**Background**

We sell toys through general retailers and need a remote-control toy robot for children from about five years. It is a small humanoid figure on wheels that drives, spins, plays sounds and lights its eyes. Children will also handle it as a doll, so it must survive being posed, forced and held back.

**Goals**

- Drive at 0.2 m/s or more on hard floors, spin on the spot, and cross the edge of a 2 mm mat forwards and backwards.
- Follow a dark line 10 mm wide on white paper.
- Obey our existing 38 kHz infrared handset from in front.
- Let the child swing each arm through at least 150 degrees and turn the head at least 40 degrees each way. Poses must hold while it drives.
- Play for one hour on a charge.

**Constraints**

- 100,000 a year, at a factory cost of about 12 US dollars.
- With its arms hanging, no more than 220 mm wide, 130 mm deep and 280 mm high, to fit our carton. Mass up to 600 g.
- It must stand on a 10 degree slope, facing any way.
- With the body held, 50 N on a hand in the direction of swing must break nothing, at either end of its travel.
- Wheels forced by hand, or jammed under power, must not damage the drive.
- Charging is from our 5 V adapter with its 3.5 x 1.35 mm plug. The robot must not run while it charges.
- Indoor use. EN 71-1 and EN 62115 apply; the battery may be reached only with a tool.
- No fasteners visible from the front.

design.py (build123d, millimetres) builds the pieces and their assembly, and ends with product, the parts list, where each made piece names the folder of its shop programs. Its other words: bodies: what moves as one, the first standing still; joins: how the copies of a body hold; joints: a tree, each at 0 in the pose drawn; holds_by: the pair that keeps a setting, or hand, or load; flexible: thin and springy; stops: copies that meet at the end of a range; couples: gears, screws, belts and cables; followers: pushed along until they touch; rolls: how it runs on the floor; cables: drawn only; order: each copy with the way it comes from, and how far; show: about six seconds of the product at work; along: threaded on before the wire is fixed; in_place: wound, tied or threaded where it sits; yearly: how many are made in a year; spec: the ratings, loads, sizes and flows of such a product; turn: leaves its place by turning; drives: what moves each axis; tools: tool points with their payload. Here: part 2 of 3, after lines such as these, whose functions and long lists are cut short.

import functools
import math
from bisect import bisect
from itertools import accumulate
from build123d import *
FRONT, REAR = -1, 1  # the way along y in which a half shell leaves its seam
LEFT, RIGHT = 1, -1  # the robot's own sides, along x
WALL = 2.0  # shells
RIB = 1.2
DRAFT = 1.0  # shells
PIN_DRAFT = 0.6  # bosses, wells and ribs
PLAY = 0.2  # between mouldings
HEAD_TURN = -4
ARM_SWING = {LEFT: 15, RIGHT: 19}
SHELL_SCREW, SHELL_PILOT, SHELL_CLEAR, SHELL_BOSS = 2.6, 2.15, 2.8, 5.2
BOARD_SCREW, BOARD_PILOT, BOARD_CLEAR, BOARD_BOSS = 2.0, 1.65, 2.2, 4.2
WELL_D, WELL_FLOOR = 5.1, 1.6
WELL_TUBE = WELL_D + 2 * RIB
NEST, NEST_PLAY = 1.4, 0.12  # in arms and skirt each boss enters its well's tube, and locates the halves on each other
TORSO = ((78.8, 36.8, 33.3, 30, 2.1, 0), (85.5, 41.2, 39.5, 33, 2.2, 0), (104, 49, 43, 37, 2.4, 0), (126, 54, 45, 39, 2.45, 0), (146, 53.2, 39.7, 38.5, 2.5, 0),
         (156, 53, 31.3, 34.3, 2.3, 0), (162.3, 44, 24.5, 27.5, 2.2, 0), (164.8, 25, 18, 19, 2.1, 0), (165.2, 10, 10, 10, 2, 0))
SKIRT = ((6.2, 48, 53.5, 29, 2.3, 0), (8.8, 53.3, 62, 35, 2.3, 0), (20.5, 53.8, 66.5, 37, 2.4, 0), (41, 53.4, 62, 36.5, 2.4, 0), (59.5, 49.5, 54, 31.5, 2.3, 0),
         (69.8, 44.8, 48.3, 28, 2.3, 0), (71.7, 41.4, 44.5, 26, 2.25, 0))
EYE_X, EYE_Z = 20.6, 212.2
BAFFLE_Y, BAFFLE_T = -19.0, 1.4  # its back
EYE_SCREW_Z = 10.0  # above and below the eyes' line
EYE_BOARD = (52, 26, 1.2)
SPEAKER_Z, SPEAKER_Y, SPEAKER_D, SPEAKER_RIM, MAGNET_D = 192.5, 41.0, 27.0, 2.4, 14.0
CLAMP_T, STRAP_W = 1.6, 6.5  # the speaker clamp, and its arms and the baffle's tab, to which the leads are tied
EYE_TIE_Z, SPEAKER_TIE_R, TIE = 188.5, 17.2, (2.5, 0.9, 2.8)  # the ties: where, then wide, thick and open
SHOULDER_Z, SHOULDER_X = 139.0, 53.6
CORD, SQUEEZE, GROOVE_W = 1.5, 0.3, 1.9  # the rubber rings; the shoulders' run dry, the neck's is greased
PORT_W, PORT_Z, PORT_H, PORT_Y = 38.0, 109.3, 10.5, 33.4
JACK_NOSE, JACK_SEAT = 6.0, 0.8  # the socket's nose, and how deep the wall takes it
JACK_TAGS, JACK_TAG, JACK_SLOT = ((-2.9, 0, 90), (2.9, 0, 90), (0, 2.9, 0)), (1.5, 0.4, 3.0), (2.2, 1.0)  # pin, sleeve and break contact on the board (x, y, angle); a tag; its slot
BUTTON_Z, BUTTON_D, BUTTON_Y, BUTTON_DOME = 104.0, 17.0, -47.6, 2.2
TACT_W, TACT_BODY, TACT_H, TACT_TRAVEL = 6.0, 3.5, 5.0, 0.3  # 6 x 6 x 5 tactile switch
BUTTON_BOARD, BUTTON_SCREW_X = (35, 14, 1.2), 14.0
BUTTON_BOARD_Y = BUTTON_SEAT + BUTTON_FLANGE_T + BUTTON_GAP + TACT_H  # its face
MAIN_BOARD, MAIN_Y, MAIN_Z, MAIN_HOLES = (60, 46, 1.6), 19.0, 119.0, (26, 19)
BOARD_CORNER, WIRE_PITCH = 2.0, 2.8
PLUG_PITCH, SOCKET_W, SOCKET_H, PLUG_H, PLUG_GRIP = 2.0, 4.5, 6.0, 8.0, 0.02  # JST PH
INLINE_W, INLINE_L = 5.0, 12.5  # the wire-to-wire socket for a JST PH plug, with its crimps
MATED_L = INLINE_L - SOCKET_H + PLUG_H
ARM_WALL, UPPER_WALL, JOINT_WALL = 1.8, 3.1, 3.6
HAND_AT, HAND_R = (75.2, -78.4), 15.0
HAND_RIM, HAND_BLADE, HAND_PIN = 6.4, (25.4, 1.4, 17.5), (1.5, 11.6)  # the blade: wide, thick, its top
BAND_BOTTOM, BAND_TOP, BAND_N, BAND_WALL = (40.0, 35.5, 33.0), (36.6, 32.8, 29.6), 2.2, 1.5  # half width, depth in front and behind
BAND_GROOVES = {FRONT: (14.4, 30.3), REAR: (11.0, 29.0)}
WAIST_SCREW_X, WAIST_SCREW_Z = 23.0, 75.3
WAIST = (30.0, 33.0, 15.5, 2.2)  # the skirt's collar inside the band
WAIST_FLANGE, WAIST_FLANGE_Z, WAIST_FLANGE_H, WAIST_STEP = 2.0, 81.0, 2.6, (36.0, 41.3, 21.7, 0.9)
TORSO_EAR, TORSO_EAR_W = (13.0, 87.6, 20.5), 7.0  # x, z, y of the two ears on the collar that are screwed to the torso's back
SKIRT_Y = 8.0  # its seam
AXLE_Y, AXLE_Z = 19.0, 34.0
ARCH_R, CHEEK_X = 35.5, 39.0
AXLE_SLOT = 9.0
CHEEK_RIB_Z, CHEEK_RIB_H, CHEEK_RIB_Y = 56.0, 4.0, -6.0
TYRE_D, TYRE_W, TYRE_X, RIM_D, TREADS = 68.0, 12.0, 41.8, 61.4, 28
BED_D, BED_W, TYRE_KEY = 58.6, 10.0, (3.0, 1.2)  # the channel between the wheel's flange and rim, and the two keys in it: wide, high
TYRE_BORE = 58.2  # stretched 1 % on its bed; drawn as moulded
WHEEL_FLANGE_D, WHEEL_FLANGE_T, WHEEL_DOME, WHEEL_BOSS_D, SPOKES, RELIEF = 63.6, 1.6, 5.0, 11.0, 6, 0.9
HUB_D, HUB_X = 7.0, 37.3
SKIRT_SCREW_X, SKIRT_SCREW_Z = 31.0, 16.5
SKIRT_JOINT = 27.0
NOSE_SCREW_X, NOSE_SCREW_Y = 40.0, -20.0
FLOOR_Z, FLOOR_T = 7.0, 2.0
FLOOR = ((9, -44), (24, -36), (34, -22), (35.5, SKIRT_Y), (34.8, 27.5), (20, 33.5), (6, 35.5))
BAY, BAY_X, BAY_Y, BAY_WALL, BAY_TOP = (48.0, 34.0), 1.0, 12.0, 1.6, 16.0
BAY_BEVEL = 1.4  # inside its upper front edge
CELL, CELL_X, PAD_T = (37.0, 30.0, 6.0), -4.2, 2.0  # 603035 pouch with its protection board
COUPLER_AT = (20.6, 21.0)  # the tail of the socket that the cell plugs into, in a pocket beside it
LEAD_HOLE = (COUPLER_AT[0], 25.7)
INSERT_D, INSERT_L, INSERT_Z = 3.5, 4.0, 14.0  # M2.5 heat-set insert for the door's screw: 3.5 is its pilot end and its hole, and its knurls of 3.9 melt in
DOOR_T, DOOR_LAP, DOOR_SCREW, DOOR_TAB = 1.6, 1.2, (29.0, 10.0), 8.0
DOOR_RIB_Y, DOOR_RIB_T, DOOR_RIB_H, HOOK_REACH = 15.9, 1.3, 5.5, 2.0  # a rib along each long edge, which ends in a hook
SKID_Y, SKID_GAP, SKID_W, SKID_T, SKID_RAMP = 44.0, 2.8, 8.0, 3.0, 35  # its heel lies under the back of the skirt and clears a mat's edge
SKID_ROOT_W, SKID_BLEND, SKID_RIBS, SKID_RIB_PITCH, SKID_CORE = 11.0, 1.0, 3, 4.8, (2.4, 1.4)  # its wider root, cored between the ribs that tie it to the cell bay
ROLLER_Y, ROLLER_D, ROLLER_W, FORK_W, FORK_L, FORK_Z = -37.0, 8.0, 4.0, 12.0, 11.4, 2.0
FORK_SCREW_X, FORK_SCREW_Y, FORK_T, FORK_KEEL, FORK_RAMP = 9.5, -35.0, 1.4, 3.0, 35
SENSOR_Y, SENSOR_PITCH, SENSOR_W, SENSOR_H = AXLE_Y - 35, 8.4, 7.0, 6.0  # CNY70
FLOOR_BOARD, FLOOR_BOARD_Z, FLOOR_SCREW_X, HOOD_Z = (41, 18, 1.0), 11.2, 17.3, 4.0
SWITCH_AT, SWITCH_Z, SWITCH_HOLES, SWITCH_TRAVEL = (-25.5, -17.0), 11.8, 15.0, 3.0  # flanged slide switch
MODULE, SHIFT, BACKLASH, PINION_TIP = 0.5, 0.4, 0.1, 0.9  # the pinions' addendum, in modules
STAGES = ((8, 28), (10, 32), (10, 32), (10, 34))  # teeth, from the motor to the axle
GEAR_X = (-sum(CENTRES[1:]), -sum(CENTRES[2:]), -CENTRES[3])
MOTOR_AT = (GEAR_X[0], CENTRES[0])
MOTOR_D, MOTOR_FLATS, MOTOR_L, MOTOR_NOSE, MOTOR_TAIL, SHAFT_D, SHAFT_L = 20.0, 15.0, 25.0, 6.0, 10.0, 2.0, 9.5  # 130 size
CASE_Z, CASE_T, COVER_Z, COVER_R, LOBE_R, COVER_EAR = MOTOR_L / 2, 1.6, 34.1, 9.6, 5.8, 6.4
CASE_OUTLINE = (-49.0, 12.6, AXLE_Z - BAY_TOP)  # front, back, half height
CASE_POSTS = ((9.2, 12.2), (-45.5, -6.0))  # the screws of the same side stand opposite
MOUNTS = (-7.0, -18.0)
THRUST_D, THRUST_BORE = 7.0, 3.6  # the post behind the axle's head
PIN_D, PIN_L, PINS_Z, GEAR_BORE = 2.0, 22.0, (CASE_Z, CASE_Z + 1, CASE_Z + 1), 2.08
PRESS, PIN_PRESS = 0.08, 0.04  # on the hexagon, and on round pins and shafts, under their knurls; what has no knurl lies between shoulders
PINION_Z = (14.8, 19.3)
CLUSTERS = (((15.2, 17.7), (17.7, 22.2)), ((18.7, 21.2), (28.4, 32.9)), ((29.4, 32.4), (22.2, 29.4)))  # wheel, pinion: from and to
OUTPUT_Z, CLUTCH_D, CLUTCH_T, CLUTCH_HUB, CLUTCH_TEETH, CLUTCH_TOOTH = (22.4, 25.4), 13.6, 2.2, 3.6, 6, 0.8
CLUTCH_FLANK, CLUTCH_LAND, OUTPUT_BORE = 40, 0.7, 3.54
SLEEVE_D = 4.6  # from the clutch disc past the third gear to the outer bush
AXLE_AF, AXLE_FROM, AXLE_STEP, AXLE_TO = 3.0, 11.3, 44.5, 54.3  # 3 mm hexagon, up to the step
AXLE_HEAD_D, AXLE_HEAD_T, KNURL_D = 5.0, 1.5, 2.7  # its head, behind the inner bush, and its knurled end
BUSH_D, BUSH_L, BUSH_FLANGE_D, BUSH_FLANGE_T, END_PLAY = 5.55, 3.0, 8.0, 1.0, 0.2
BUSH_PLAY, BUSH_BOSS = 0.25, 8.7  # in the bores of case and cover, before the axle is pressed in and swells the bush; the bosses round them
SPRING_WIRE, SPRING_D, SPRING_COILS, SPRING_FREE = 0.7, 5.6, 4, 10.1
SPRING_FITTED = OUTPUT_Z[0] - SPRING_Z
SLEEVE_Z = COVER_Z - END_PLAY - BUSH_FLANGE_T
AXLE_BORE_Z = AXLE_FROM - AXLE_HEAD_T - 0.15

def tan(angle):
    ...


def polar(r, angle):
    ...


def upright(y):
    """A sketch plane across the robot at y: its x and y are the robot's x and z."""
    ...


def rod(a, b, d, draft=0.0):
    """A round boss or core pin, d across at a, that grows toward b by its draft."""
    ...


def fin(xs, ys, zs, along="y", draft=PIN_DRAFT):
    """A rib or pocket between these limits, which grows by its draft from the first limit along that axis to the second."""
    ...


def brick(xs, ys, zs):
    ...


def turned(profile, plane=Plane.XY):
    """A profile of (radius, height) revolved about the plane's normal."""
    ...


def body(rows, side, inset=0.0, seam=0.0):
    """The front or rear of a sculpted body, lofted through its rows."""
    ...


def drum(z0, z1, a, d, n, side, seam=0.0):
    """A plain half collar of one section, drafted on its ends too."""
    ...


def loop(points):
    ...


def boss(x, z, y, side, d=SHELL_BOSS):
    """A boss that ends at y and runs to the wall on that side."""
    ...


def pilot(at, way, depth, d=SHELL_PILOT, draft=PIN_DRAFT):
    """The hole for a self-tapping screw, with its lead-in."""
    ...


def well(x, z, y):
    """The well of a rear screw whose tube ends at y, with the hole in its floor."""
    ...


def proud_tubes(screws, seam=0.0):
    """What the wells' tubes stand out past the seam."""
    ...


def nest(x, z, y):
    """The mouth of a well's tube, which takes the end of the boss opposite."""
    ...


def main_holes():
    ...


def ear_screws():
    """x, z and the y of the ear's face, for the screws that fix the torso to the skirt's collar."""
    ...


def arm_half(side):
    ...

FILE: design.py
def make_left_arm_rear():
    return arm_half(REAR)


def make_right_arm_front():
    with BuildPart() as arm:
        add(arm_half(FRONT).mirror(Plane.YZ))
    return arm.part


def make_right_arm_rear():
    with BuildPart() as arm:
        add(arm_half(REAR).mirror(Plane.YZ))
    return arm.part


def make_hand():
    """A hollow ball, with a blade across its whole bowl that the forearm's screw boss pins and its ribs grip."""
    (width, thick, top), (pin_x, pin_z), inner = HAND_BLADE, HAND_PIN, HAND_R - 2.7
    with BuildPart() as hand:
        Sphere(HAND_R)
        split(bisect_by=Plane.XY.offset(HAND_RIM), keep=Keep.BOTTOM)
        with BuildSketch(Plane.XZ):
            with BuildLine():
                bowl = EllipticalCenterArc((0, 0), inner, HAND_R - ARM_WALL, start_angle=270, arc_size=90)
                Polyline(bowl @ 1, (inner + 0.15, HAND_RIM + 1), (0, HAND_RIM + 1), bowl @ 0)
            make_face()
        revolve(axis=Axis.Z, mode=Mode.SUBTRACT)
        with BuildPart():
            add(fin((-width / 2, width / 2), (-thick / 2, thick / 2), (top, -HAND_R), along="z"))
            add(Solid.make_sphere(HAND_R - 1).fuse(rod((0, 0, 0), (0, 0, 30), width + 1)), mode=Mode.INTERSECT)
        add(rod((pin_x, -2, pin_z), (pin_x, 2, pin_z), SHELL_BOSS + PLAY), mode=Mode.SUBTRACT)
    return hand.part


# ---------------------------------------------------------------- waist and skirt

def band_outline(z, size, inset=0.0):
    a, front, back = (v - inset for v in size)
    points = []
    for k in range(32):
        c, s = polar(1, 90 + k * 360 / 32)
        r = (abs(c) ** BAND_N + abs(s) ** BAND_N) ** (-1 / BAND_N)
        points.append((a * c * r, (back if s > 0 else front) * s * r, z))
    return loop(points)


def band_cone(inset, past=1.0):
    """The band's outside, or what lies inset under it, a little taller than the band."""
    low, high = SKIRT[-1][0], TORSO[0][0]
    size = lambda z: [p + (q - p) * (z - low) / (high - low) for p, q in zip(BAND_BOTTOM, BAND_TOP)]
    return Solid.make_loft([band_outline(z, size(z), inset) for z in (low - past, high + past)], ruled=True)


def band_ends():
    """The skirt's drafted deck and the level of the torso's underside, between which the band lies."""
    z, fall = SKIRT[-1][0] + 0.01, 70 * tan(DRAFT)
    corners = [(-70, z - fall), (0, z), (70, z - fall), (70, z - 40), (-70, z - 40)]
    deck = Solid.extrude(Face(Wire.make_polygon([(-70, SKIRT_Y + y, z) for y, z in corners])), (140, 0, 0))
    return deck, brick((-70, 70), (-70, 70), (TORSO[0][0] - 0.01, 120))


def band_holes():
    return [rod((hand * WAIST_SCREW_X, 15, WAIST_SCREW_Z), (hand * WAIST_SCREW_X, 45, WAIST_SCREW_Z), WELL_D, PIN_DRAFT) for hand in (LEFT, RIGHT)]


def make_waist_band():
    with BuildPart() as grooves:
        for side, places in BAND_GROOVES.items():
            add([fin((hand * x - 0.45, hand * x + 0.45), (side, side * 45), (68, 82), along="z") for x in places for hand in (LEFT, RIGHT)])
        add(band_cone(0.4, 1.5), mode=Mode.SUBTRACT)
    with BuildPart() as band:
        add(band_cone(0))
        add(band_cone(BAND_WALL, 2), mode=Mode.SUBTRACT)
        add(band_ends(), mode=Mode.SUBTRACT)
        add([grooves.part, *band_holes()], mode=Mode.SUBTRACT)
    return band.part


def waist_collar(side, inset=0.0, z0=SKIRT[-1][0] - 1.5, z1=WAIST_FLANGE_Z + 2):
    a, front, back, n = WAIST
    return drum(z0, z1, a - inset, (front if side == FRONT else back) - inset, n, side, SKIRT_Y)


def skirt_top(side):
    """The collar that rises through the band into the torso, its flange, and the step that centres the band"""
    a, front, back, high = WAIST_STEP
    deck = SKIRT[-1][0]
    return [waist_collar(side), waist_collar(side, -WAIST_FLANGE, WAIST_FLANGE_Z, WAIST_FLANGE_Z + WAIST_FLANGE_H), drum(deck - 1.7, deck + high, a, front if side == FRONT else back, 2.1, side, SKIRT_Y)]


def floor_outline(grow=0.0):
    face = Face(Wire.make_polygon([*FLOOR, *((-x, y) for x, y in FLOOR[::-1])]))
    face = face.fillet_2d(4, [v for v in face.vertices() if abs(v.Y - SKIRT_Y) > 1])
    return Face(face.outer_wire().offset_2d(grow, Kind.INTERSECTION)) if grow else face


def floor_opening(over=0.0):
    return Solid.extrude(Pos(0, 0, 3) * floor_outline(PLAY + over), (0, 0, FLOOR_Z + FLOOR_T + 1))


def arches(over=0.0):
    barrel = rod((-60, AXLE_Y, AXLE_Z), (60, AXLE_Y, AXLE_Z), 2 * (ARCH_R + over))
    return [barrel & fin((hand * (CHEEK_X - WALL - over), hand * 70), (AXLE_Y - ARCH_R - 1, AXLE_Y), (-9, 80)) for hand in (LEFT, RIGHT)]


def waist_screws():
    return [(hand * WAIST_SCREW_X, WAIST_SCREW_Z, 0) for hand in (LEFT, RIGHT)]


def skirt_screws():
    return [(hand * SKIRT_SCREW_X, SKIRT_SCREW_Z, SKIRT_JOINT) for hand in (LEFT, RIGHT)]


def nose_screws():
    return [(hand * NOSE_SCREW_X, SKIRT_SCREW_Z, NOSE_SCREW_Y) for hand in (LEFT, RIGHT)]


def skirt_room(side):
    with BuildPart() as room:
        add(body(SKIRT, side, WALL, SKIRT_Y))
        add(fin((-60, 60), (SKIRT_Y - side, SKIRT_Y + side * 70), (SKIRT[-1][0] - WALL, 80), draft=DRAFT), mode=Mode.SUBTRACT)
        add(waist_collar(side, WALL, 66, 88))
    return room.part


def make_skirt_front():
    with BuildPart() as room:
        add(skirt_room(FRONT))
        add([boss(x, z, y, FRONT) for x, z, y in waist_screws() + nose_screws()], mode=Mode.SUBTRACT)
    with BuildPart() as skirt:
        add([body(SKIRT, FRONT, 0, SKIRT_Y), *skirt_top(FRONT)])
        split(bisect_by=upright(SKIRT_Y), keep=Keep.TOP)
        add(room.part, mode=Mode.SUBTRACT)
        add([*arches(), floor_opening()], mode=Mode.SUBTRACT)
        add([pilot((x, y, z), (0, -1, 0), 9) for x, z, y in waist_screws()] + [pilot((x, y, z), (0, -1, 0), 15) for x, z, y in nose_screws()], mode=Mode.SUBTRACT)
    return skirt.part


def wheel_recess(hand):
    """The flat side behind a wheel, under its arch and open to the rear."""
    with BuildPart() as recess:
        with BuildSketch(Plane.YZ):
            with Locations((AXLE_Y, AXLE_Z)):
                Circle(ARCH_R)
            Polygon((AXLE_Y, AXLE_Z + ARCH_R), (0, 0), (60, 0), (60, AXLE_Z + ARCH_R + 0.8), align=None)
        extrude(amount=hand * 60)
        add(fin((-CHEEK_X, CHEEK_X), (SKIRT_Y, 70), (-10, 90), draft=-PIN_DRAFT), mode=Mode.SUBTRACT)
        add(brick((-70, 70), (-30, SKIRT_Y), (-10, 90)), mode=Mode.SUBTRACT)
    return recess.part


def axle_slot(over=0.0):
    r = AXLE_SLOT / 2 + over
    with BuildPart() as slot:
        with BuildSketch(Plane.YZ):
            with Locations((AXLE_Y, AXLE_Z)):
                Circle(r)
                Polygon((0, r), (-40, r + 1), (-40, -r - 1), (0, -r), align=None)
        extrude(amount=CHEEK_X + 0.5, both=True)
    return slot.part


def collar_ear(x, z, y):
    """Stands on the collar's flange"""
    with BuildPart() as ear:
        with BuildSketch(upright(y)):
            with Locations((x, z)):
                Circle(TORSO_EAR_W / 2)
                Rectangle(TORSO_EAR_W, z - WAIST_FLANGE_Z - WAIST_FLANGE_H / 2, align=(Align.CENTER, Align.MAX))
                Circle(SHELL_CLEAR / 2, mode=Mode.SUBTRACT)
        extrude(amount=-WALL)
    return ear.part


def make_skirt_rear():
    inside = CHEEK_X - WALL
    ribs = [fin((hand * (inside - CHEEK_RIB_H), hand * (inside + 0.6)), (CHEEK_RIB_Y, 45), (CHEEK_RIB_Z - RIB / 2, CHEEK_RIB_Z + RIB / 2)) for hand in (LEFT, RIGHT)]  # stiffen the flat sides
    with BuildPart() as room:
        add(skirt_room(REAR))
        add(ribs, mode=Mode.SUBTRACT)
        add([fin((hand * inside, hand * 60), (SKIRT_Y, 70), (0, 71)) for hand in (LEFT, RIGHT)], mode=Mode.SUBTRACT)
        add([boss(x, z, y, REAR, WELL_TUBE) for x, z, y in waist_screws() + skirt_screws()], mode=Mode.SUBTRACT)
    with BuildPart() as cheeks:  # the flat sides run on into the front's arches
        add([fin((hand * inside, hand * CHEEK_X), (SKIRT_Y, -20), (FLOOR_Z, 75), draft=-PIN_DRAFT) for hand in (LEFT, RIGHT)])
        add(rod((-50, AXLE_Y, AXLE_Z), (50, AXLE_Y, AXLE_Z), 2 * ARCH_R - 1), mode=Mode.INTERSECT)
    with BuildPart() as skirt:
        add([body(SKIRT, REAR, 0, SKIRT_Y), *skirt_top(REAR)])
        split(bisect_by=upright(SKIRT_Y), keep=Keep.BOTTOM)
        add(room.part, mode=Mode.SUBTRACT)
        add([wheel_recess(LEFT), wheel_recess(RIGHT), floor_opening()], mode=Mode.SUBTRACT)
        add([cheeks.part, *proud_tubes([(x, z, y - NEST) for x, z, y in waist_screws()], SKIRT_Y)])
        add([collar_ear(*screw) for screw in ear_screws()])
        add([rib.split(upright(SKIRT_Y), Keep.TOP) for rib in ribs])
        add([axle_slot(), *(well(x, z, y) for x, z, y in waist_screws() + skirt_screws())], mode=Mode.SUBTRACT)
        add([nest(*screw) for screw in waist_screws()], mode=Mode.SUBTRACT)
    return skirt.part


# ---------------------------------------------------------------- wheels

def make_wheel():
    """z = 0 is the inner side of its tyre."""
    r, bed, low, top = RIM_D / 2, BED_D / 2, -WHEEL_FLANGE_T, TYRE_W + WHEEL_DOME
    hub = HUB_X - TYRE_X

    def dome(down, edge):
        return Edge.make_tangent_arc((0, top - down), (1, 0), (edge, top - down - (WHEEL_DOME - 0.3) * (edge / r) ** 2))

    def under(down):
        arc = dome(down, r)
        return Solid.revolve(Plane.XZ * Face(Wire([arc, *Wire.make_polygon([arc @ 1, (r, 0), (0, 0), arc @ 0], close=False).edges()])), 360, Axis.Z)

    flanks = [Wire.make_polygon([(x, y, z + up) for y, up in ((-w - 2, -2.5), (w + 2, -2.5), (w - 0.6, 1.4), (0.6 - w, 1.4))]) for x, w, z in ((4, 1.9, top + 0.4), (r - 1, 0.9, TYRE_W + 1.2))]
    with BuildPart() as relief:  # the fields between the spokes
        add(turned([(WHEEL_BOSS_D / 2 + 4.4, TYRE_W), (r - 3.8, TYRE_W), (r - 1.6, top + 1), (WHEEL_BOSS_D / 2 + 0.6, top + 1)]))
        add([Solid.make_loft(flanks, ruled=True).rotate(Axis.Z, 30 + k * 360 / SPOKES) for k in range(SPOKES)], mode=Mode.SUBTRACT)
        add(under(RELIEF), mode=Mode.SUBTRACT)
    with BuildPart() as ribs:  # behind the spokes
        add([fin((HUB_D / 2 - 0.8, bed - 1), (-0.45, 0.45), (6, top), along="z").rotate(Axis.Z, 30 + k * 360 / SPOKES) for k in range(SPOKES)])
        add(under(1.4), mode=Mode.INTERSECT)
    with BuildPart() as wheel:
        with BuildSketch(Plane.XZ):
            with BuildLine():
                face, back = dome(0, r - TYRE_W * tan(DRAFT)), dome(WALL, bed - ARM_WALL - 0.1)
                add([face, back])
                Polyline(face @ 1, (r, BED_W + 0.2), (bed, BED_W), (bed, 0), (WHEEL_FLANGE_D / 2, -0.3), (WHEEL_FLANGE_D / 2, low), (bed - ARM_WALL + 0.15, low), back @ 1)
                Line(face @ 0, back @ 0)
            make_face()
        revolve(axis=Axis.Z)
        add(relief.part, mode=Mode.SUBTRACT)
        wide, high = TYRE_KEY
        add([fin((-wide / 2, wide / 2), (way * (bed + high), way * (bed - 0.5)), (-0.5, BED_W + 0.5), draft=DRAFT) for way in (-1, 1)])  # drive the tyre
        add(turned([(0, top - 1), (WHEEL_BOSS_D / 2 + 0.3, top - 1), (WHEEL_BOSS_D / 2 - 0.3, top + 0.4), (0, top + 0.6)]))
        add(rod((0, 0, hub), (0, 0, top - 0.6), HUB_D - 1, 1.5).rotate(Axis.Z, 15))
        step, end, seat = AXLE_STEP + 0.9 - TYRE_X, AXLE_TO - TYRE_X, (KNURL_D - PIN_PRESS) / 2
        with BuildPart(mode=Mode.SUBTRACT):  # takes the torque from the 3 mm hexagon axle
            for z, across in ((hub, AXLE_AF + 0.2), (step, AXLE_AF)):
                with BuildSketch(Plane.XY.offset(z)):
                    RegularPolygon(across / 2, 6, major_radius=False)
            loft(ruled=True)
        add(turned([(0, step - 0.5), (seat + 0.15, step - 0.5), (seat + 0.15, step), (seat, step + 0.5), (seat, end), (seat - 0.3, top - 2), (0, top - 2)]), mode=Mode.SUBTRACT)  # grips its knurl
        add(ribs.part)
    return wheel.part


def hex_seat(z0, z1):
    """A press fit on the 3 mm hexagon axle, with its lead-in at z0."""
    way = math.copysign(1, z1 - z0)
    with BuildPart() as seat:
        with BuildSketch(Plane.XY.offset(z0)):
            RegularPolygon((AXLE_AF - PRESS) / 2, 6, major_radius=False)
        extrude(amount=z1 - z0)
        add(turned([(0, z0), (AXLE_AF / 2 + 0.4, z0), (AXLE_AF / 2 - 0.2, z0 + way * 0.6), (0, z0 + way * 0.6)]))
    return seat.part


def make_tyre():
    r, bore, crown = TYRE_D / 2, TYRE_BORE / 2, TYRE_W / 2 * tan(DRAFT)
    with BuildPart() as tyre:
        with BuildSketch(Plane.XZ) as profile:
            Polygon((bore, 0), (r - crown, 0), (r, TYRE_W / 2), (r - crown, TYRE_W), (RIM_D / 2 + 0.05, TYRE_W), (RIM_D / 2, BED_W + 0.2), (bore - BED_W * tan(DRAFT), BED_W), align=None)
            fillet([v for v in profile.vertices() if abs(v.X - r + crown) < 1e-6], 0.7)
        revolve(axis=Axis.Z)
        with PolarLocations(r, TREADS, 180 / TREADS - 90):
            add(turned([(0, -1), (0.58, -1), (0.45, TYRE_W / 2), (0.58, TYRE_W + 1), (0, TYRE_W + 1)]), mode=Mode.SUBTRACT)
        wide, high = TYRE_KEY
        add([fin((-wide / 2 - 0.05, wide / 2 + 0.05), (way * (bore - 1), way * (BED_D / 2 + high + 0.05)), (BED_W + 1, -1), along="z") for way in (-1, 1)], mode=Mode.SUBTRACT)  # for the wheel's keys
    return tyre.part


def axle_profile():
    """(radius, height) over the hexagon's corners; z = 0 is under the head."""
    corner, head, r = AXLE_AF / math.sqrt(3), AXLE_HEAD_D / 2, KNURL_D / 2
    step, end = AXLE_STEP - AXLE_FROM, AXLE_TO - AXLE_FROM
    return [(0, -AXLE_HEAD_T), (head - 0.3, -AXLE_HEAD_T), (head, 0.3 - AXLE_HEAD_T), (head, 0), (corner, 0), (corner, step), (r, step + 0.8), (r, end - 0.4), (r - 0.3, end), (0, end)]


def make_axle():
    """Its head keeps it in the gearbox, and the knurl on its round end keeps the wheel on"""
    with BuildPart() as axle:
        with BuildSketch():
            RegularPolygon(AXLE_AF / 2, 6, major_radius=False)
        extrude(amount=AXLE_TO - AXLE_FROM)
        add(rod((0, 0, -AXLE_HEAD_T), (0, 0, 0), AXLE_HEAD_D + 1))
        add(turned([(r + 0.001 * (r > KNURL_D / 2), z) for r, z in axle_profile()]), mode=Mode.INTERSECT)
    return axle.part


# ---------------------------------------------------------------- gearbox

def teeth(count, shift, turn=0.0):
    """An involute spur gear of 20 degrees, with a tooth on x before it is turned."""
    pitch = MODULE * count / 2
    base, root, tip = pitch * math.cos(math.radians(20)), pitch + MODULE * (shift - 1.25), pitch + MODULE * (shift + (PINION_TIP if shift > 0 else 1))
    thick = MODULE * (math.pi / 2 + 2 * shift * tan(20)) - BACKLASH / 2
    involute = lambda r: math.sqrt(max((r / base) ** 2 - 1, 0)) - math.acos(min(base / r, 1))
    flank = lambda r: math.degrees(thick / 2 / pitch + involute(pitch) - involute(r))
    start, edges = max(base, root), []
    for k in range(count):
        a = turn + k * 360 / count
        for way in (-1, 1):
            edges.append(Edge.make_three_point_arc(*(polar(r, a + way * flank(r)) for r in (start, (start + tip) / 2, tip))))
            if start > root:
                edges.append(Edge.make_line(polar(root, a + way * flank(start)), polar(start, a + way * flank(start))))
        edges.append(Edge.make_line(polar(tip, a - flank(tip)), polar(tip, a + flank(tip))))
        edges.append(Edge.make_line(polar(root, a + flank(start)), polar(root, a + 360 / count - flank(start))))
    face = Face(Wire(edges))
    return face if face.normal_at().Z > 0 else -face


def toothed(count, shift, span):
    """Wheels have a tooth on x, pinions a gap."""
    return Solid.extrude(Pos(0, 0, span[0]) * teeth(count, shift, 180 / count if shift > 0 else 0), (0, 0, span[1] - span[0]))


def bore(z0, z1, d):
    """A through hole with a lead-in at each end."""
    c, r = 0.2, d / 2
    return turned([(0, z0), (r + c, z0), (r, z0 + c), (r, z1 - c), (r + c, z1), (0, z1)])


def make_pinion():
    with BuildPart() as pinion:
        add(toothed(STAGES[0][0], SHIFT, PINION_Z))
        add(rod((0, 0, PINION_Z[0]), (0, 0, PINION_Z[1]), SHAFT_D - PIN_PRESS), mode=Mode.SUBTRACT)
    return pinion.part


def cluster(k):
    wheel, pinion = CLUSTERS[k]
    low, high = min(wheel[0], pinion[0]), max(wheel[1], pinion[1])
    with BuildPart() as gear:
        add(toothed(STAGES[k][1], -SHIFT, wheel))
        add(toothed(STAGES[k + 1][0], SHIFT, pinion))
        if pinion[0] > wheel[1]:
            add(rod((0, 0, pinion[0]), (0, 0, wheel[1]), 6.3, 2))
        if pinion[0] < wheel[0]:
            high = CLUSTERS[1][1][1]
            add(rod((0, 0, wheel[1]), (0, 0, high), 5))
        add(bore(low, high, GEAR_BORE), mode=Mode.SUBTRACT)
    return gear.part


def make_first_gear():
    return cluster(0)


def make_second_gear():
    return cluster(1)


def make_third_gear():
    return cluster(2)


def clutch_teeth(play=0.0):
    """Radial teeth with sloping flanks, packed with silicone grease, which ride out of their grooves at about 0.12 N m when a wheel is forced."""
    z, h = OUTPUT_Z[1], CLUTCH_TOOTH + play
    land = CLUTCH_LAND / 2 + play
    root = land + CLUTCH_TOOTH / tan(CLUTCH_FLANK)
    flank = Face(Wire.make_polygon([(3.8 - 4 * play, y, z + up) for y, up in ((-root, 0), (root, 0), (land, h), (-land, h))]))
    return [Solid.extrude(flank, (2.2 + 8 * play, 0, 0)).rotate(Axis.Z, k * 360 / CLUTCH_TEETH) for k in range(CLUTCH_TEETH)]


def make_output_gear():
    with BuildPart() as gear:
        add(toothed(STAGES[3][1], -SHIFT, OUTPUT_Z))
        add(clutch_teeth())
        add(bore(*OUTPUT_Z, OUTPUT_BORE), mode=Mode.SUBTRACT)  # free on the axle's corners
    return gear.part


def make_clutch_disc():
    """Its sleeve bears on the outer bush, so the spring cannot push it along the axle."""
    z = OUTPUT_Z[1]
    with BuildPart() as disc:
        with BuildSketch(Plane.XY.offset(z)):
            Circle(CLUTCH_D / 2)
        extrude(amount=CLUTCH_T)
        add(rod((0, 0, z), (0, 0, z + CLUTCH_HUB), HUB_D))
        add(rod((0, 0, SLEEVE_Z), (0, 0, z), SLEEVE_D, PIN_DRAFT))
        add([*clutch_teeth(0.03), hex_seat(z, SLEEVE_Z)], mode=Mode.SUBTRACT)
    return disc.part


def make_bush():
    """z = 0 is the face of its flange that looks at the housing."""
    with BuildPart() as bush:
        with BuildSketch(Plane.XZ):
            Polygon((0, -BUSH_FLANGE_T), (BUSH_FLANGE_D / 2, -BUSH_FLANGE_T), (BUSH_FLANGE_D / 2, 0), (BUSH_D / 2, 0), (BUSH_D / 2, BUSH_L - 0.3), (BUSH_D / 2 - 0.3, BUSH_L), (0, BUSH_L), align=None)
        revolve(axis=Axis.Z)
        add(hex_seat(-BUSH_FLANGE_T, BUSH_L), mode=Mode.SUBTRACT)
    return bush.part


def make_clutch_spring():
    with BuildPart() as spring:
        with BuildSketch():
            Circle(SPRING_D / 2)
            Circle(SPRING_D / 2 - SPRING_WIRE, mode=Mode.SUBTRACT)
        extrude(amount=SPRING_FITTED)
    return spring.part


def case_screws():
    return [(x, -y) for x, y in CASE_POSTS]

def make_gear_case():
    """The plate that carries one side's motor, pins and axle, and clamps the other side's motor by its tail."""
    front, back, high = CASE_OUTLINE
    face, (mx, my) = CASE_Z + CASE_T, MOTOR_AT
    tops = [min(wheel[0], pinion[0]) - END_PLAY for wheel, pinion in CLUSTERS]
    with BuildPart() as case:
        with BuildSketch(Plane.XY.offset(CASE_Z)):
            with Locations(((front + back) / 2, 0)):
                RectangleRounded(back - front, 2 * high, 3.5)
            with Locations(MOTOR_AT):
                Circle(MOTOR_NOSE / 2 + 0.05, mode=Mode.SUBTRACT)
            with Locations((mx, -my)):
                Circle(MOTOR_TAIL / 2 + 0.05, mode=Mode.SUBTRACT)
            with Locations(case_screws()):
                Circle(SHELL_CLEAR / 2, mode=Mode.SUBTRACT)
        extrude(amount=CASE_T)
        add([rod((x, 0, top), (x, 0, face - 0.5), d, PIN_DRAFT) for x, top, d in zip(GEAR_X, tops, (4.6, 4.8, 3.8))])
        add(rod((0, 0, AXLE_BORE_Z - CASE_T), (0, 0, face), BUSH_BOSS, PIN_DRAFT))
        add(rod((0, 0, 0), (0, 0, AXLE_BORE_Z), THRUST_D, PIN_DRAFT))  # meets the other case's post: it backs the axle while both wheels are pressed on at once
        add([rod((x, y, -CASE_Z), (x, y, CASE_Z), SHELL_BOSS, PIN_DRAFT) for x, y in CASE_POSTS])
        between = my - MOTOR_FLATS / 2 - 0.1
        add([brick((mx + way * 4, mx + way * 5.4), (-between, between), (CASE_Z - 2.5, CASE_Z)) for way in (-1, 1)])  # against the motors' flats
        add(brick((mx - 4.5, mx + 4.5), (-between, between), (CASE_Z - 1, CASE_Z)))  # closes the first pin's seat
        add([brick((mx - 3, mx + 3), (way * (my + MOTOR_FLATS / 2 + 0.1), way * (high - 0.2)), (CASE_Z - 2.5, CASE_Z)) for way in (-1, 1)])
        add([mounting_tab(), fin((MOUNTS[0] + 3, 0.5 - THRUST_D / 2), (0.07, CASE_T - 0.04), (0.2, CASE_Z), along="z")])  # with a web to the post
        add([pilot((x, y, -CASE_Z), (0, 0, 1), 10) for x, y in CASE_POSTS], mode=Mode.SUBTRACT)
        add([rod((x, y, -CASE_Z + 9.5), (x, y, face), 2.5, PIN_DRAFT) for x, y in CASE_POSTS], mode=Mode.SUBTRACT)
        add([pilot((x, 0, top), (0, 0, -1), top - z, PIN_D - PIN_PRESS, 0) for x, top, z in zip(GEAR_X, tops, PINS_Z)], mode=Mode.SUBTRACT)
        add(pilot((0, 0, face), (0, 0, -1), face - AXLE_BORE_Z, BUSH_D + BUSH_PLAY, 0), mode=Mode.SUBTRACT)
        add(rod((0, 0, AXLE_BORE_Z - 2), (0, 0, -1), THRUST_BORE, PIN_DRAFT), mode=Mode.SUBTRACT)
    return case.part


def mounting_tab():
    """Lies on the other case's tab; two screws go down through the slots of both."""
    tip = -4.0
    with BuildPart() as tab:
        add(fin((MOUNTS[1] - 3.2, MOUNTS[0] + 3.2), (0.07, CASE_T - 0.04), (tip, CASE_Z), along="z"))
        with BuildSketch(Plane.XZ):
            with Locations([(x, 0) for x in MOUNTS]):
                Circle(SHELL_CLEAR / 2)
                Polygon((-SHELL_CLEAR / 2, 0), (-SHELL_CLEAR / 2 - 0.15, tip - 1), (SHELL_CLEAR / 2 + 0.15, tip - 1), (SHELL_CLEAR / 2, 0), align=None)
        extrude(amount=3, both=True, mode=Mode.SUBTRACT)
    return tab.part


def cover_form(grow, z0, z1):
    """The cover's tub from its rim at z0 up to z1, grown from its inside."""
    def lobe(at, length, r, turn):
        with BuildPart() as part:
            with BuildSketch(Plane((at, 0, z0))):
                SlotCenterToCenter(length, 2 * (r + grow), rotation=turn)
            extrude(amount=z1 - z0, taper=PIN_DRAFT)
        return part.part

    return lobe(GEAR_X[0] / 2, -GEAR_X[0], COVER_R, 0).fuse(lobe(GEAR_X[0], 2 * MOTOR_AT[1], LOBE_R, 90))


def make_gear_cover():
    rim, top, seats = CASE_Z + CASE_T, COVER_Z + CASE_T, [z + PIN_L + 0.1 for z in PINS_Z]
    ends = [max(CLUSTERS[0][1]) + END_PLAY] + 2 * [CLUSTERS[1][1][1] + END_PLAY]
    tub, room = cover_form(1.4, rim, top), cover_form(0, rim - 1, COVER_Z)
    with BuildPart() as cover:
        add(tub)
        with BuildSketch(Plane.XY.offset(rim)):
            for (x, y), middle in zip(case_screws(), (0, GEAR_X[0])):
                SlotArc(Edge.make_line((middle, 0), (x, y)), COVER_EAR)
            with Locations(case_screws()):
                Circle(SHELL_CLEAR / 2, mode=Mode.SUBTRACT)
        extrude(amount=CASE_T)
        add(room, mode=Mode.SUBTRACT)
        add([rod((x, 0, end), (x, 0, COVER_Z + 0.5), 4.6, PIN_DRAFT) for x, end in zip(GEAR_X, ends)])
        add([rod((x, 0, seat + 1), (x, 0, top - 0.5), 4.6, 10) for x, seat in zip(GEAR_X, seats) if seat + 1 > top])  # close the pins' seats
        add(rod((0, 0, COVER_Z), (0, 0, COVER_Z + BUSH_L - 0.3), BUSH_BOSS))
        add([pilot((x, 0, end), (0, 0, 1), seat - end, PIN_D + 0.04 + (seat - end) * tan(PIN_DRAFT) * 2) for x, end, seat in zip(GEAR_X, ends, seats)], mode=Mode.SUBTRACT)
        add(bore(COVER_Z, COVER_Z + BUSH_L - 0.3, BUSH_D + BUSH_PLAY), mode=Mode.SUBTRACT)
    return cover.part


# ---------------------------------------------------------------- floor plate and its fittings

FLOOR_TOP = FLOOR_Z + FLOOR_T
BAY_ROOF = BAY_TOP - BAY_WALL


def bay(grow, z0, z1):
    """The cell's bay, grown from its inside. Its upper front edge is bevelled, with an even wall, to clear the lower motor's solder tag."""
    w, d = BAY[0] / 2 + grow, BAY[1] / 2 + grow
    box = fin((BAY_X - w, BAY_X + w), (BAY_Y - d, BAY_Y + d), (z1, z0), along="z", draft=DRAFT)
    return box.chamfer(BAY_BEVEL + grow * (2 - math.sqrt(2)), None, [box.edges().group_by(Axis.Z)[-1].sort_by(Axis.Y)[0]])


def hood_window():
    w, d = 1.5 * SENSOR_PITCH + 0.6, SENSOR_PITCH / 2 + 0.6
    return w, d


def nose_lug(hand):
    """Stands out over the skirt's floor; its slot takes a screw into the skirt front."""
    x, z = NOSE_SCREW_X, SKIRT_SCREW_Z
    shape = [(x - 10.5, FLOOR_TOP - 0.5), (x - 6, FLOOR_TOP - 0.5), (x - 6, FLOOR_TOP + 0.1), (x + 3.2, z - 3.4), (x + 3.1, z + 2.8), (x + 1.45, z + 2.8), (x + 1.4, z - 0.8), (x + 0.6, z - 1.4),
             (x - 0.6, z - 1.4), (x - 1.4, z - 0.8), (x - 1.45, z + 2.8), (x - 5, z + 2.8)]
    lug = Solid.extrude(Face(Wire.make_polygon([(hand * u, NOSE_SCREW_Y - 1, v) for u, v in shape])), (0, 4, 0))
    return lug & fin((-50, 50), (NOSE_SCREW_Y + 0.05, NOSE_SCREW_Y + WELL_FLOOR - 0.03), (z + 2.8, 0), along="z")


def rear_lug(x):
    r, y0 = SHELL_BOSS / 2, SKIRT_JOINT - 8.5
    post = fin((x - r, x + r), (y0, SKIRT_JOINT - 0.02), (SKIRT_SCREW_Z + r, FLOOR_TOP - 0.5), along="z")
    return post.fillet(2, post.edges().filter_by(Axis.Y).group_by(Axis.Z)[-1])


def floor_screws():
    return [(hand * FLOOR_SCREW_X, SENSOR_Y) for hand in (LEFT, RIGHT)]


def switch_screws():
    return [(SWITCH_AT[0], SWITCH_AT[1] + way * SWITCH_HOLES / 2) for way in (-1, 1)]


def door_outline(grow=0.0):
    """Square at the hooks' end, with a tab for the screw at the other."""
    start, end = BAY_X - BAY[0] / 2 + PLAY, BAY_X + BAY[0] / 2 + DOOR_LAP
    with BuildSketch() as plan:
        with Locations(((start + end) / 2, BAY_Y)):
            Rectangle(end - start + 2 * grow, BAY[1] + 2 * (DOOR_LAP + grow))
        fillet(plan.vertices().group_by(Axis.X)[-1], 3 + grow)
        fillet(plan.vertices().group_by(Axis.X)[0], 0.3 + grow)
        with Locations((end, DOOR_SCREW[1])):
            SlotCenterToCenter(2 * (DOOR_SCREW[0] - end), DOOR_TAB + 2 * grow)
    return plan.sketch


def hook_slots(over=0.0):
    """In the bay's end wall, down to the plate on which the door's hooks lie."""
    x, w = BAY_X - BAY[0] / 2, DOOR_RIB_T / 2 + 0.25 + over
    return [fin((x - HOOK_REACH - 1, x + 0.1 + over), (BAY_Y + way * DOOR_RIB_Y - w, BAY_Y + way * DOOR_RIB_Y + w), (FLOOR_TOP, BAY_TOP + 1), along="z") for way in (-1, 1)]


def skid():
    """A tail under the skirt's back that stops a fall backward, with a ramp for reversing over an edge. It grows out of the door's rim."""
    root, top = FLOOR[-1][1], SKID_GAP + SKID_T
    tip = SKID_Y + (SKID_T - 0.8) / tan(SKID_RAMP)
    rim, low = BAY_Y + BAY[1] / 2 + DOOR_LAP + PLAY + RIB, FLOOR_Z - DOOR_T
    w, d = SKID_CORE
    with BuildPart() as tail:
        with BuildSketch(Plane.YZ) as profile:
            Polygon((rim - 0.5, FLOOR_Z + 0.5), (rim - 0.5, low), (rim, low), (root - 1, SKID_GAP), (SKID_Y, SKID_GAP), (tip, top - 0.8), (tip, top), (root, top), (root, FLOOR_Z + 0.5), align=None)
            fillet(profile.vertices().group_by(Axis.Y)[0], 2)
            fillet(profile.vertices().sort_by_distance((root, top))[0], SKID_BLEND)
        extrude(amount=SKID_W, both=True)
        with BuildSketch():
            half = [(SKID_ROOT_W / 2, 0), (SKID_ROOT_W / 2, root + 2 * SKID_BLEND), (SKID_W / 2, SKID_Y), (SKID_W / 2, tip + 1)]
            Polygon(*half, *((-x, y) for x, y in half[::-1]), align=None)
        extrude(amount=FLOOR_TOP, taper=-DRAFT, mode=Mode.INTERSECT)
        with GridLocations(SKID_RIB_PITCH, 0, SKID_RIBS - 1, 1):
            add(fin((-w / 2, w / 2), (rim + 0.1, rim + d), (FLOOR_Z, SKID_GAP), along="z"), mode=Mode.SUBTRACT)
    return tail.part


def skid_rib():
    """On the plate, from above the skid's root to the wall of the cell bay"""
    rib = fin((-RIB / 2, RIB / 2), (BAY_Y + BAY[1] / 2 + BAY_WALL / 2, FLOOR[-1][1] - PLAY), (BAY_TOP - 0.5, FLOOR_TOP - 0.5), along="z")
    return rib.chamfer(2, None, [rib.edges().group_by(Axis.Z)[-1].sort_by(Axis.Y)[-1]])


def make_floor_plate():
    w, d = hood_window()
    tab = AXLE_Z - CASE_T
    fork_screws = [(hand * FORK_SCREW_X, FORK_SCREW_Y) for hand in (LEFT, RIGHT)]
    with BuildPart() as plate:
        extrude(Pos(0, 0, FLOOR_Z) * floor_outline(), FLOOR_T, dir=(0, 0, 1))
        add(bay(BAY_WALL, FLOOR_TOP - 0.5, BAY_TOP))
        add([rod((0, AXLE_Y + y, tab), (0, AXLE_Y + y, BAY_TOP - 0.5), SHELL_BOSS, PIN_DRAFT) for y in MOUNTS])  # for the gearbox
        add([rod((x, y, FLOOR_BOARD_Z), (x, y, FLOOR_TOP - 0.5), BOARD_BOSS) for x, y in floor_screws()])
        add([rod((x, y, SWITCH_Z), (x, y, FLOOR_TOP - 0.5), BOARD_BOSS) for x, y in switch_screws()])
        add([rod((x, y, FLOOR_TOP + 4), (x, y, FLOOR_TOP - 0.5), BOARD_BOSS, PIN_DRAFT) for x, y in fork_screws])
        add(rod((*DOOR_SCREW, INSERT_Z), (*DOOR_SCREW, FLOOR_TOP - 0.5), 2 * INSERT_D, PIN_DRAFT))
        add([nose_lug(LEFT), nose_lug(RIGHT), *(rear_lug(x) for x, *_ in skirt_screws())])
        add(skid())
        with GridLocations(SKID_RIB_PITCH, 0, SKID_RIBS, 1):
            add(skid_rib())
        extrude(Pos(0, 0, FLOOR_Z) * (door_outline(PLAY + RIB) - door_outline(PLAY)), DOOR_T, dir=(0, 0, -1))  # the door lies sunk in this rim, and gives a fingernail no edge
        add([bay(0, FLOOR_Z - DOOR_T, BAY_ROOF), *hook_slots()], mode=Mode.SUBTRACT)
        (x, y), roof = COUPLER_AT, BAY_ROOF + 0.5
        add(fin((CELL_X + CELL[0] / 2 + 0.4, x - 4.4), (y - MATED_L + 0.5, BAY_Y + CELL[1] / 2), (FLOOR_Z + 0.5, roof), along="z"))  # between the cell and its plug
        add(fin((x - 5, x + 5), (y - 5 - RIB / 2, y - 5 + RIB / 2), (FLOOR_Z + INLINE_W + 0.1, roof), along="z"))  # holds the socket against the door
        add([fin((x - 5, x + 5), (end, end + way * RIB), (FLOOR_Z + INLINE_W - 1, roof), along="z") for end, way in ((y + PLAY, 1), (y - MATED_L - PLAY, -1))])  # keep plug and socket together
        with BuildSketch(Plane.XY.offset(FLOOR_Z - 0.5)):
            with Locations((0, SENSOR_Y)):
                Rectangle(2 * w + PLAY, 2 * d + PLAY)
            with Locations((0, ROLLER_Y)):
                RectangleRounded(ROLLER_W + 1.2, ROLLER_D - 1, 1)
            with Locations(SWITCH_AT):
                RectangleRounded(3.6, 3.6 + SWITCH_TRAVEL, 0.5)
            with Locations(DOOR_SCREW):
                Circle(1.4)
        extrude(amount=FLOOR_T + 1, mode=Mode.SUBTRACT)
        with BuildSketch(Plane.XY.offset(BAY_ROOF - 0.1)):
            with Locations(LEAD_HOLE):
                RectangleRounded(8.4, 6, 1)
        extrude(amount=BAY_WALL + 0.1, mode=Mode.SUBTRACT)
        add(pilot((*DOOR_SCREW, INSERT_Z), (0, 0, -1), INSERT_L + 1, INSERT_D, 0), mode=Mode.SUBTRACT)  # with room for the melt under the insert
        add(rod((*DOOR_SCREW, FLOOR_Z), (*DOOR_SCREW, FLOOR_Z + 0.7), 5.4), mode=Mode.SUBTRACT)  # room for the washer that keeps the screw in the door
        add([pilot((0, AXLE_Y + y, tab), (0, 0, -1), 16) for y in MOUNTS], mode=Mode.SUBTRACT)
        add([pilot((x, y, FLOOR_BOARD_Z), (0, 0, -1), FLOOR_BOARD_Z - FLOOR_Z, BOARD_PILOT) for x, y in floor_screws()], mode=Mode.SUBTRACT)
        add([pilot((x, y, SWITCH_Z), (0, 0, -1), SWITCH_Z - FLOOR_Z, BOARD_PILOT) for x, y in switch_screws()], mode=Mode.SUBTRACT)
        add([pilot((x, y, FLOOR_Z), (0, 0, 1), 6.5, BOARD_PILOT) for x, y in fork_screws], mode=Mode.SUBTRACT)
        add([pilot((x, y, z), (0, -1, 0), 7.3) for x, z, y in skirt_screws()], mode=Mode.SUBTRACT)
        add([fin((x - 1.2, x + 1.2), (y - 7, y - 1.5), (z - 2.4, FLOOR_Z - 0.5), along="z") for x, z, y in skirt_screws()], mode=Mode.SUBTRACT)  # cored out
    return plate.part


def make_battery_door():
    """It swings in on the hooks of its two ribs, and is screwed at the other end."""
    start, end, top = BAY_X - BAY[0] / 2, BAY_X + BAY[0] / 2 - 0.5, FLOOR_Z + DOOR_RIB_H
    tip, ledge = start - HOOK_REACH, FLOOR_TOP + 0.05
    with BuildPart() as door:
        with BuildSketch(Plane.XY.offset(FLOOR_Z - DOOR_T)):
            add(door_outline())
            with Locations(DOOR_SCREW):
                Circle(1.4, mode=Mode.SUBTRACT)
        extrude(amount=DOOR_T)
        for y in (BAY_Y - DOOR_RIB_Y, BAY_Y + DOOR_RIB_Y):
            with BuildPart():
                with BuildSketch(upright(y)):
                    Polygon((start + PLAY, FLOOR_Z - 0.5), (end, FLOOR_Z - 0.5), (end, FLOOR_Z + 2), (end - 3, top), (tip + 0.6, top), (tip, ledge + 0.4), (tip + 0.5, ledge), (start + PLAY, ledge), align=None)
                extrude(amount=DOOR_RIB_T, both=True)
                add(fin((tip - 1, end + 1), (y - DOOR_RIB_T / 2, y + DOOR_RIB_T / 2), (top, FLOOR_Z - 1), along="z"), mode=Mode.INTERSECT)
    return door.part


def make_sensor_hood():
    """A black cell round each floor sensor; its flange lies between the floor plate and the board."""
    w, d = hood_window()
    top = FLOOR_BOARD_Z
    with BuildPart() as hood:
        add(fin((0.1 - w, w - 0.1), (0.1 - d, d - 0.1), (HOOD_Z, top), along="z"))
        add(brick((-w - 1.4, w + 1.4), (-d - 1, d + 1), (FLOOR_TOP, top)))
        c = SENSOR_W / 2 + 0.1
        add([fin((k * SENSOR_PITCH - c, k * SENSOR_PITCH + c), (-c, c), (HOOD_Z, top), along="z") for k in (-1, 0, 1)], mode=Mode.SUBTRACT)
    return hood.part


def fork_keel():
    """The fork's underside rises both ways from the pin, so that it slides up an edge."""
    rise = 8 * tan(FORK_RAMP)
    corners = [(FORK_KEEL / 2, 0), (FORK_KEEL / 2 + 8, rise), (FORK_KEEL / 2 + 8, 10)]
    return Solid.extrude(Face(Wire.make_polygon([(-FORK_W, y, FORK_Z + z) for y, z in corners + [(-y, z) for y, z in corners[::-1]]])), (2 * FORK_W, 0, 0))


def make_roller_fork():
    """About the roller's line on the floor. The pin is pressed through both cheeks."""
    w, d, axle = FORK_W / 2, FORK_L / 2, ROLLER_D / 2
    ears = [(hand * FORK_SCREW_X, FORK_SCREW_Y - ROLLER_Y) for hand in (LEFT, RIGHT)]
    with BuildPart() as fork:
        add(fin((-w, w), (-d, d), (FORK_Z, FLOOR_Z), along="z", draft=DRAFT))
        add(fork_keel(), mode=Mode.INTERSECT)
        with BuildSketch(Plane.XY.offset(FLOOR_Z - FORK_T)):
            with Locations((0, ears[0][1])):
                SlotCenterToCenter(2 * FORK_SCREW_X, 5.6)
            with Locations(ears):
                Circle(BOARD_CLEAR / 2, mode=Mode.SUBTRACT)
        extrude(amount=FORK_T)
        add(fin((-ROLLER_W / 2 - PLAY, ROLLER_W / 2 + PLAY), (-axle - 0.3, axle + 0.3), (FORK_Z, FLOOR_Z), along="z"), mode=Mode.SUBTRACT)
        add(rod((-w - 1, 0, axle), (w + 1, 0, axle), PIN_D - PIN_PRESS), mode=Mode.SUBTRACT)
    return fork.part


def make_roller():
    r, w = ROLLER_D / 2, ROLLER_W / 2
    with BuildPart() as roller:
        with BuildSketch(Plane.XZ):
            with BuildLine():
                tread = ThreePointArc((r - 0.8, -w), (r, 0), (r - 0.8, w))
                Polyline(tread @ 1, (0, w), (0, -w), tread @ 0)
            make_face()
        revolve(axis=Axis.Z)
        add(bore(-w, w, PIN_D + PLAY), mode=Mode.SUBTRACT)
    return roller.part


# ---------------------------------------------------------------- circuit boards, bare

def bare_board(size, holes):
    with BuildPart() as board:
        with BuildSketch():
            RectangleRounded(size[0], size[1], BOARD_CORNER)
            with Locations(holes):
                Circle(BOARD_CLEAR / 2, mode=Mode.SUBTRACT)
        extrude(amount=size[2])
    return board.part


BOARD_HOLES = {"main": main_holes(), "eye": [(0, -EYE_SCREW_Z), (0, EYE_SCREW_Z)], "button": [(-BUTTON_SCREW_X, 0), (BUTTON_SCREW_X, 0)], "floor": [(-FLOOR_SCREW_X, 0), (FLOOR_SCREW_X, 0)]}
WIRE_HOLES = {name: [(x + (k - (count - 1) / 2) * WIRE_PITCH, y) for k in range(count)] for name, count, x, y in (("eye", 4, 0, -6.1), ("button", 2, 8.2, 0), ("floor", 5, 0, 7.2))}


def make_main_board():
    with BuildPart() as board:
        add(bare_board(MAIN_BOARD, BOARD_HOLES["main"]))
        with BuildSketch():
            for x, y, angle in JACK_TAGS:
                with Locations((x, PORT_Z - MAIN_Z + y)):
                    SlotOverall(*JACK_SLOT, rotation=angle)
        extrude(amount=MAIN_BOARD[2], mode=Mode.SUBTRACT)
    return board.part


def make_eye_board():
    return bare_board(EYE_BOARD, BOARD_HOLES["eye"])


def make_button_board():
    return bare_board(BUTTON_BOARD, BOARD_HOLES["button"])


def make_floor_board():
    return bare_board(FLOOR_BOARD, BOARD_HOLES["floor"])


# ---------------------------------------------------------------- bought parts

def pan_screw(d, length, head, height, point):
    """A cross-recessed pan head screw."""
    with BuildPart() as screw:
        with BuildSketch(Plane.XZ):
            Polygon((0, height), (head / 3, height), (head / 2, 0.58 * height), (head / 2, 0), (d / 2, 0), (d / 2, point[0] - length), (point[1] / 2, -length), (0, -length), align=None)
        revolve(axis=Axis.Z)
        with BuildSketch(Plane.XY.offset(height)):
            Rectangle(0.55 * head, 0.22 * d)
            Rectangle(0.22 * d, 0.55 * head)
        extrude(amount=-0.6 * height, mode=Mode.SUBTRACT)
    return screw.part


def make_tapping_screw(d, length):
    return pan_screw(d, length, 1.9 * d, 0.83 * d, (0.8 * d, 0.2 * d))


def make_door_screw():
    return pan_screw(2.5, 8, 5.0, 2.1, (0.3, 1.9))


def make_door_insert():
    with BuildPart() as insert:
        with BuildSketch():
            Circle(INSERT_D / 2)
            Circle(1.25, mode=Mode.SUBTRACT)
        extrude(amount=-INSERT_L)
    return insert.part


def make_retaining_washer():
    with BuildPart() as washer:
        with BuildSketch():
            Circle(2.5)
            Circle(1.22, mode=Mode.SUBTRACT)
        extrude(amount=0.5)
    return washer.part


def make_pin(length):
    with BuildPart() as pin:
        Cylinder(PIN_D / 2, length, align=(Align.CENTER, Align.CENTER, Align.MIN))
        chamfer(pin.edges().filter_by(GeomType.CIRCLE), 0.2)
    return pin.part


def make_friction_ring(bore):
    with BuildPart() as o_ring:
        Torus((bore + CORD) / 2, CORD / 2)
    return o_ring.part


TERMINAL = (6.0, MOTOR_FLATS / 2 + 1.8, 2.5 - MOTOR_L)  # the tips of a motor's two tags


def make_motor():
    with BuildPart() as motor:
        with BuildSketch():
            Circle(MOTOR_D / 2)
            Rectangle(MOTOR_D, MOTOR_FLATS, mode=Mode.INTERSECT)
        extrude(amount=-MOTOR_L)
        add([rod((0, 0, 0), (0, 0, 1.6), MOTOR_NOSE), rod((0, 0, -MOTOR_L), (0, 0, -MOTOR_L - 2), MOTOR_TAIL)])
        x, y, z = TERMINAL
        add([brick((way * (x - 0.9), way * (x + 0.9)), (6, y), (z - 0.15, z + 0.15)) for way in (-1, 1)])
        add(rod((0, 0, 2), (0, 0, -20), SHAFT_D + 0.06), mode=Mode.SUBTRACT)
    return motor.part


def make_motor_shaft():
    with BuildPart() as shaft:
        add(rod((0, 0, -19.9), (0, 0, SHAFT_L), SHAFT_D))
    return shaft.part


def make_cell():
    with BuildPart() as cell:
        Box(*CELL, align=(Align.CENTER, Align.CENTER, Align.MIN))
        fillet(cell.edges().filter_by(Axis.X), 1.5)
    return cell.part


def make_cell_pad():
    with BuildPart() as pad:
        Box(28, 20, PAD_T, align=(Align.CENTER, Align.CENTER, Align.MIN))
    return pad.part


def make_speaker():
    """z = 0 is the rim's face; the magnet points along z."""
    r = SPEAKER_D / 2
    with BuildPart() as speaker:
        with BuildSketch(Plane.XZ):
            Polygon((0, 1.2), (r - 2, 0.5), (r - 1.8, 0), (r, 0), (r, SPEAKER_RIM), (MAGNET_D / 2, SPEAKER_RIM), (MAGNET_D / 2, 5), (0, 5), align=None)
        revolve(axis=Axis.Z)
        with Locations([(x, -8.2, SPEAKER_RIM) for x in (-2, 2)]):
            Box(1.4, 1.4, 1.6)  # solder tags
    return speaker.part


def make_cable_tie():
    """Drawn tight round a strap that lies on y = 0, and the wires on it."""
    wide, thick, room = TIE
    with BuildPart() as tie:
        with BuildSketch():
            with Locations((0, room / 2)):
                RectangleRounded(STRAP_W + 2 * thick, room + 2 * thick, thick)
                Rectangle(STRAP_W, room, mode=Mode.SUBTRACT)
        extrude(amount=wide / 2, both=True)
        add(brick((STRAP_W / 2 - 3, STRAP_W / 2 + thick), (room + thick / 2, room + 3.5), (-2, 2)))  # its lock
    return tie.part


def make_slide_switch():
    """z = 0 is its flange; the knob points down and slides along y."""
    with BuildPart() as switch:
        with BuildSketch():
            RectangleRounded(5.7, SWITCH_HOLES + 4.5, 1)
            with GridLocations(0, SWITCH_HOLES, 1, 2):
                Circle(BOARD_CLEAR / 2, mode=Mode.SUBTRACT)
        extrude(amount=0.5)
        add(brick((-2.85, 2.85), (-5.3, 5.3), (0, 5.2)))
        add([brick((2.5, 4.8), (y - 0.6, y + 0.6), (3.5, 3.9)) for y in (-3, 0, 3)])
        add(brick((-1.55, 1.55), (-1.5 - SWITCH_TRAVEL / 2, 1.5 + SWITCH_TRAVEL / 2), (0, 3)), mode=Mode.SUBTRACT)
    return switch.part


def make_switch_knob():
    with BuildPart() as knob:
        add(brick((-1.5, 1.5), (-1.5, 1.5), (-6.5, 2.95)))
    return knob.part


def make_tact_switch():
    with BuildPart() as switch:
        Box(TACT_W, TACT_W, TACT_BODY, align=(Align.CENTER, Align.CENTER, Align.MIN))
        add(rod((0, 0, 2 - TACT_TRAVEL), (0, 0, TACT_BODY), 3.6), mode=Mode.SUBTRACT)
    return switch.part


def make_tact_plunger():
    with BuildPart() as plunger:
        add(rod((0, 0, 2), (0, 0, TACT_H), 3.5))
    return plunger.part


def make_lamp(spacer=0.0):
    """A 3 mm lamp, on a spacer if it stands off its board."""
    with BuildPart() as lamp:
        with BuildSketch(Plane.XZ) as profile:
            Polygon((0, 0), (1.9, 0), (1.9, spacer + 1), (1.5, spacer + 1), (1.5, spacer + 5.2), (0, spacer + 5.2), align=None)
            fillet(profile.vertices().sort_by_distance((1.5, spacer + 5.2))[0], 1.45)
        revolve(axis=Axis.Z)
    return lamp.part


def make_receiver():
    """IRM-H6xxT: surface-mounted, with its lens on top."""
    with BuildPart() as receiver:
        Box(5, 4, 2.4, align=(Align.CENTER, Align.CENTER, Align.MIN))
        with Locations((0, 0, 2.3)):
            Sphere(1.7)
        with GridLocations(0, 2.54, 1, 2):
            Box(7, 0.5, 0.3, align=(Align.CENTER, Align.CENTER, Align.MIN))  # its four leads
    return receiver.part


def make_floor_sensor():
    with BuildPart() as sensor:
        Box(SENSOR_W, SENSOR_W, SENSOR_H, align=(Align.CENTER, Align.CENTER, Align.MIN))
        with Locations([(0, y, SENSOR_H) for y in (-1.4, 1.4)]):
            Cylinder(1.1, 0.6, mode=Mode.SUBTRACT)
    return sensor.part


JACK_H = PORT_Y - WALL + JACK_SEAT - MAIN_Y - 0.1


def make_charge_socket():
    """DC 3.5 x 1.35, upright."""
    with BuildPart() as socket:
        Box(7, 7, JACK_H - 2, align=(Align.CENTER, Align.CENTER, Align.MIN))
        add(rod((0, 0, 0), (0, 0, JACK_H), JACK_NOSE))
        for x, y, angle in JACK_TAGS:
            with Locations(Pos(x, -y) * Rot(0, 0, angle)):
                Box(*JACK_TAG, align=(Align.CENTER, Align.CENTER, Align.MAX))
        with BuildSketch(Plane.XY.offset(JACK_H)):
            Circle(1.9)
            Circle(0.65, mode=Mode.SUBTRACT)
        extrude(amount=-7.5, mode=Mode.SUBTRACT)
    return socket.part


def make_socket(ways, thick=SOCKET_W, length=SOCKET_H):
    """JST PH, with the slot for its plug's key. Its mouth is at z = SOCKET_H."""
    w = PLUG_PITCH * (ways + 1) / 2
    with BuildPart() as socket:
        add(brick((-w, w), (-thick / 2, thick / 2), (SOCKET_H - length, SOCKET_H)))
        add([brick((0.5 - w, w - 0.5), (0.5 - SOCKET_W / 2, SOCKET_W / 2 - 0.5), (1.5, SOCKET_H)), brick((-0.6, 0.6), (0, SOCKET_W), (2.5, SOCKET_H))], mode=Mode.SUBTRACT)
    return socket.part


def make_plug(ways):
    w = PLUG_PITCH * (ways + 1) / 2
    with BuildPart() as plug:
        add(brick((0.5 - w - PLUG_GRIP, w - 0.5 + PLUG_GRIP), (0.5 - SOCKET_W / 2 - PLUG_GRIP, SOCKET_W / 2 - 0.5 + PLUG_GRIP), (1.5, PLUG_H)))
        add([brick((-w, w), (-SOCKET_W / 2, SOCKET_W / 2), (PLUG_H - 1.2, PLUG_H)), brick((-0.5, 0.5), (0, SOCKET_W / 2), (3, PLUG_H))])
    return plug.part


# ---------------------------------------------------------------- where things lie

def facing(at, way, x_dir=None):
    """A place at a point, with its z along way."""
    return Plane(at, x_dir=x_dir, z_dir=way).location


def spot(place, x=0.0, y=0.0, z=0.0):
    return [round(v, 3) for v in (place * Pos(x, y, z)).position]


def heading(place, x=0.0, y=0.0, z=0.0):
    return [round(q - p, 4) for p, q in zip(place.position, (place * Pos(x, y, z)).position)]


ALONG, BACK, AHEAD, UP, DOWN = (1, 0, 0), (0, 1, 0), (0, -1, 0), (0, 0, 1), (0, 0, -1)
SIDES = {LEFT: "left", RIGHT: "right"}
COPY = {LEFT: 1, RIGHT: 2}
on_head = Rot(0, 0, HEAD_TURN)
on_arm = {hand: Pos(0, 0, SHOULDER_Z) * Rot(ARM_SWING[hand], 0, 0) for hand in SIDES}
on_drive = {hand: facing((0, AXLE_Y, AXLE_Z), (hand, 0, 0), BACK) for hand in SIDES}
on_main = facing((0, MAIN_Y, MAIN_Z), AHEAD, ALONG)
behind_main = facing((0, MAIN_Y, PORT_Z), BACK, ALONG)
on_eyes = on_head * facing((0, BAFFLE_Y + EYE_BOARD[2], EYE_Z), AHEAD, ALONG)
on_button = facing((0, BUTTON_BOARD_Y + BUTTON_BOARD[2], BUTTON_Z), AHEAD, ALONG)
on_floor = facing((0, SENSOR_Y, FLOOR_BOARD_Z + FLOOR_BOARD[2]), DOWN, ALONG)
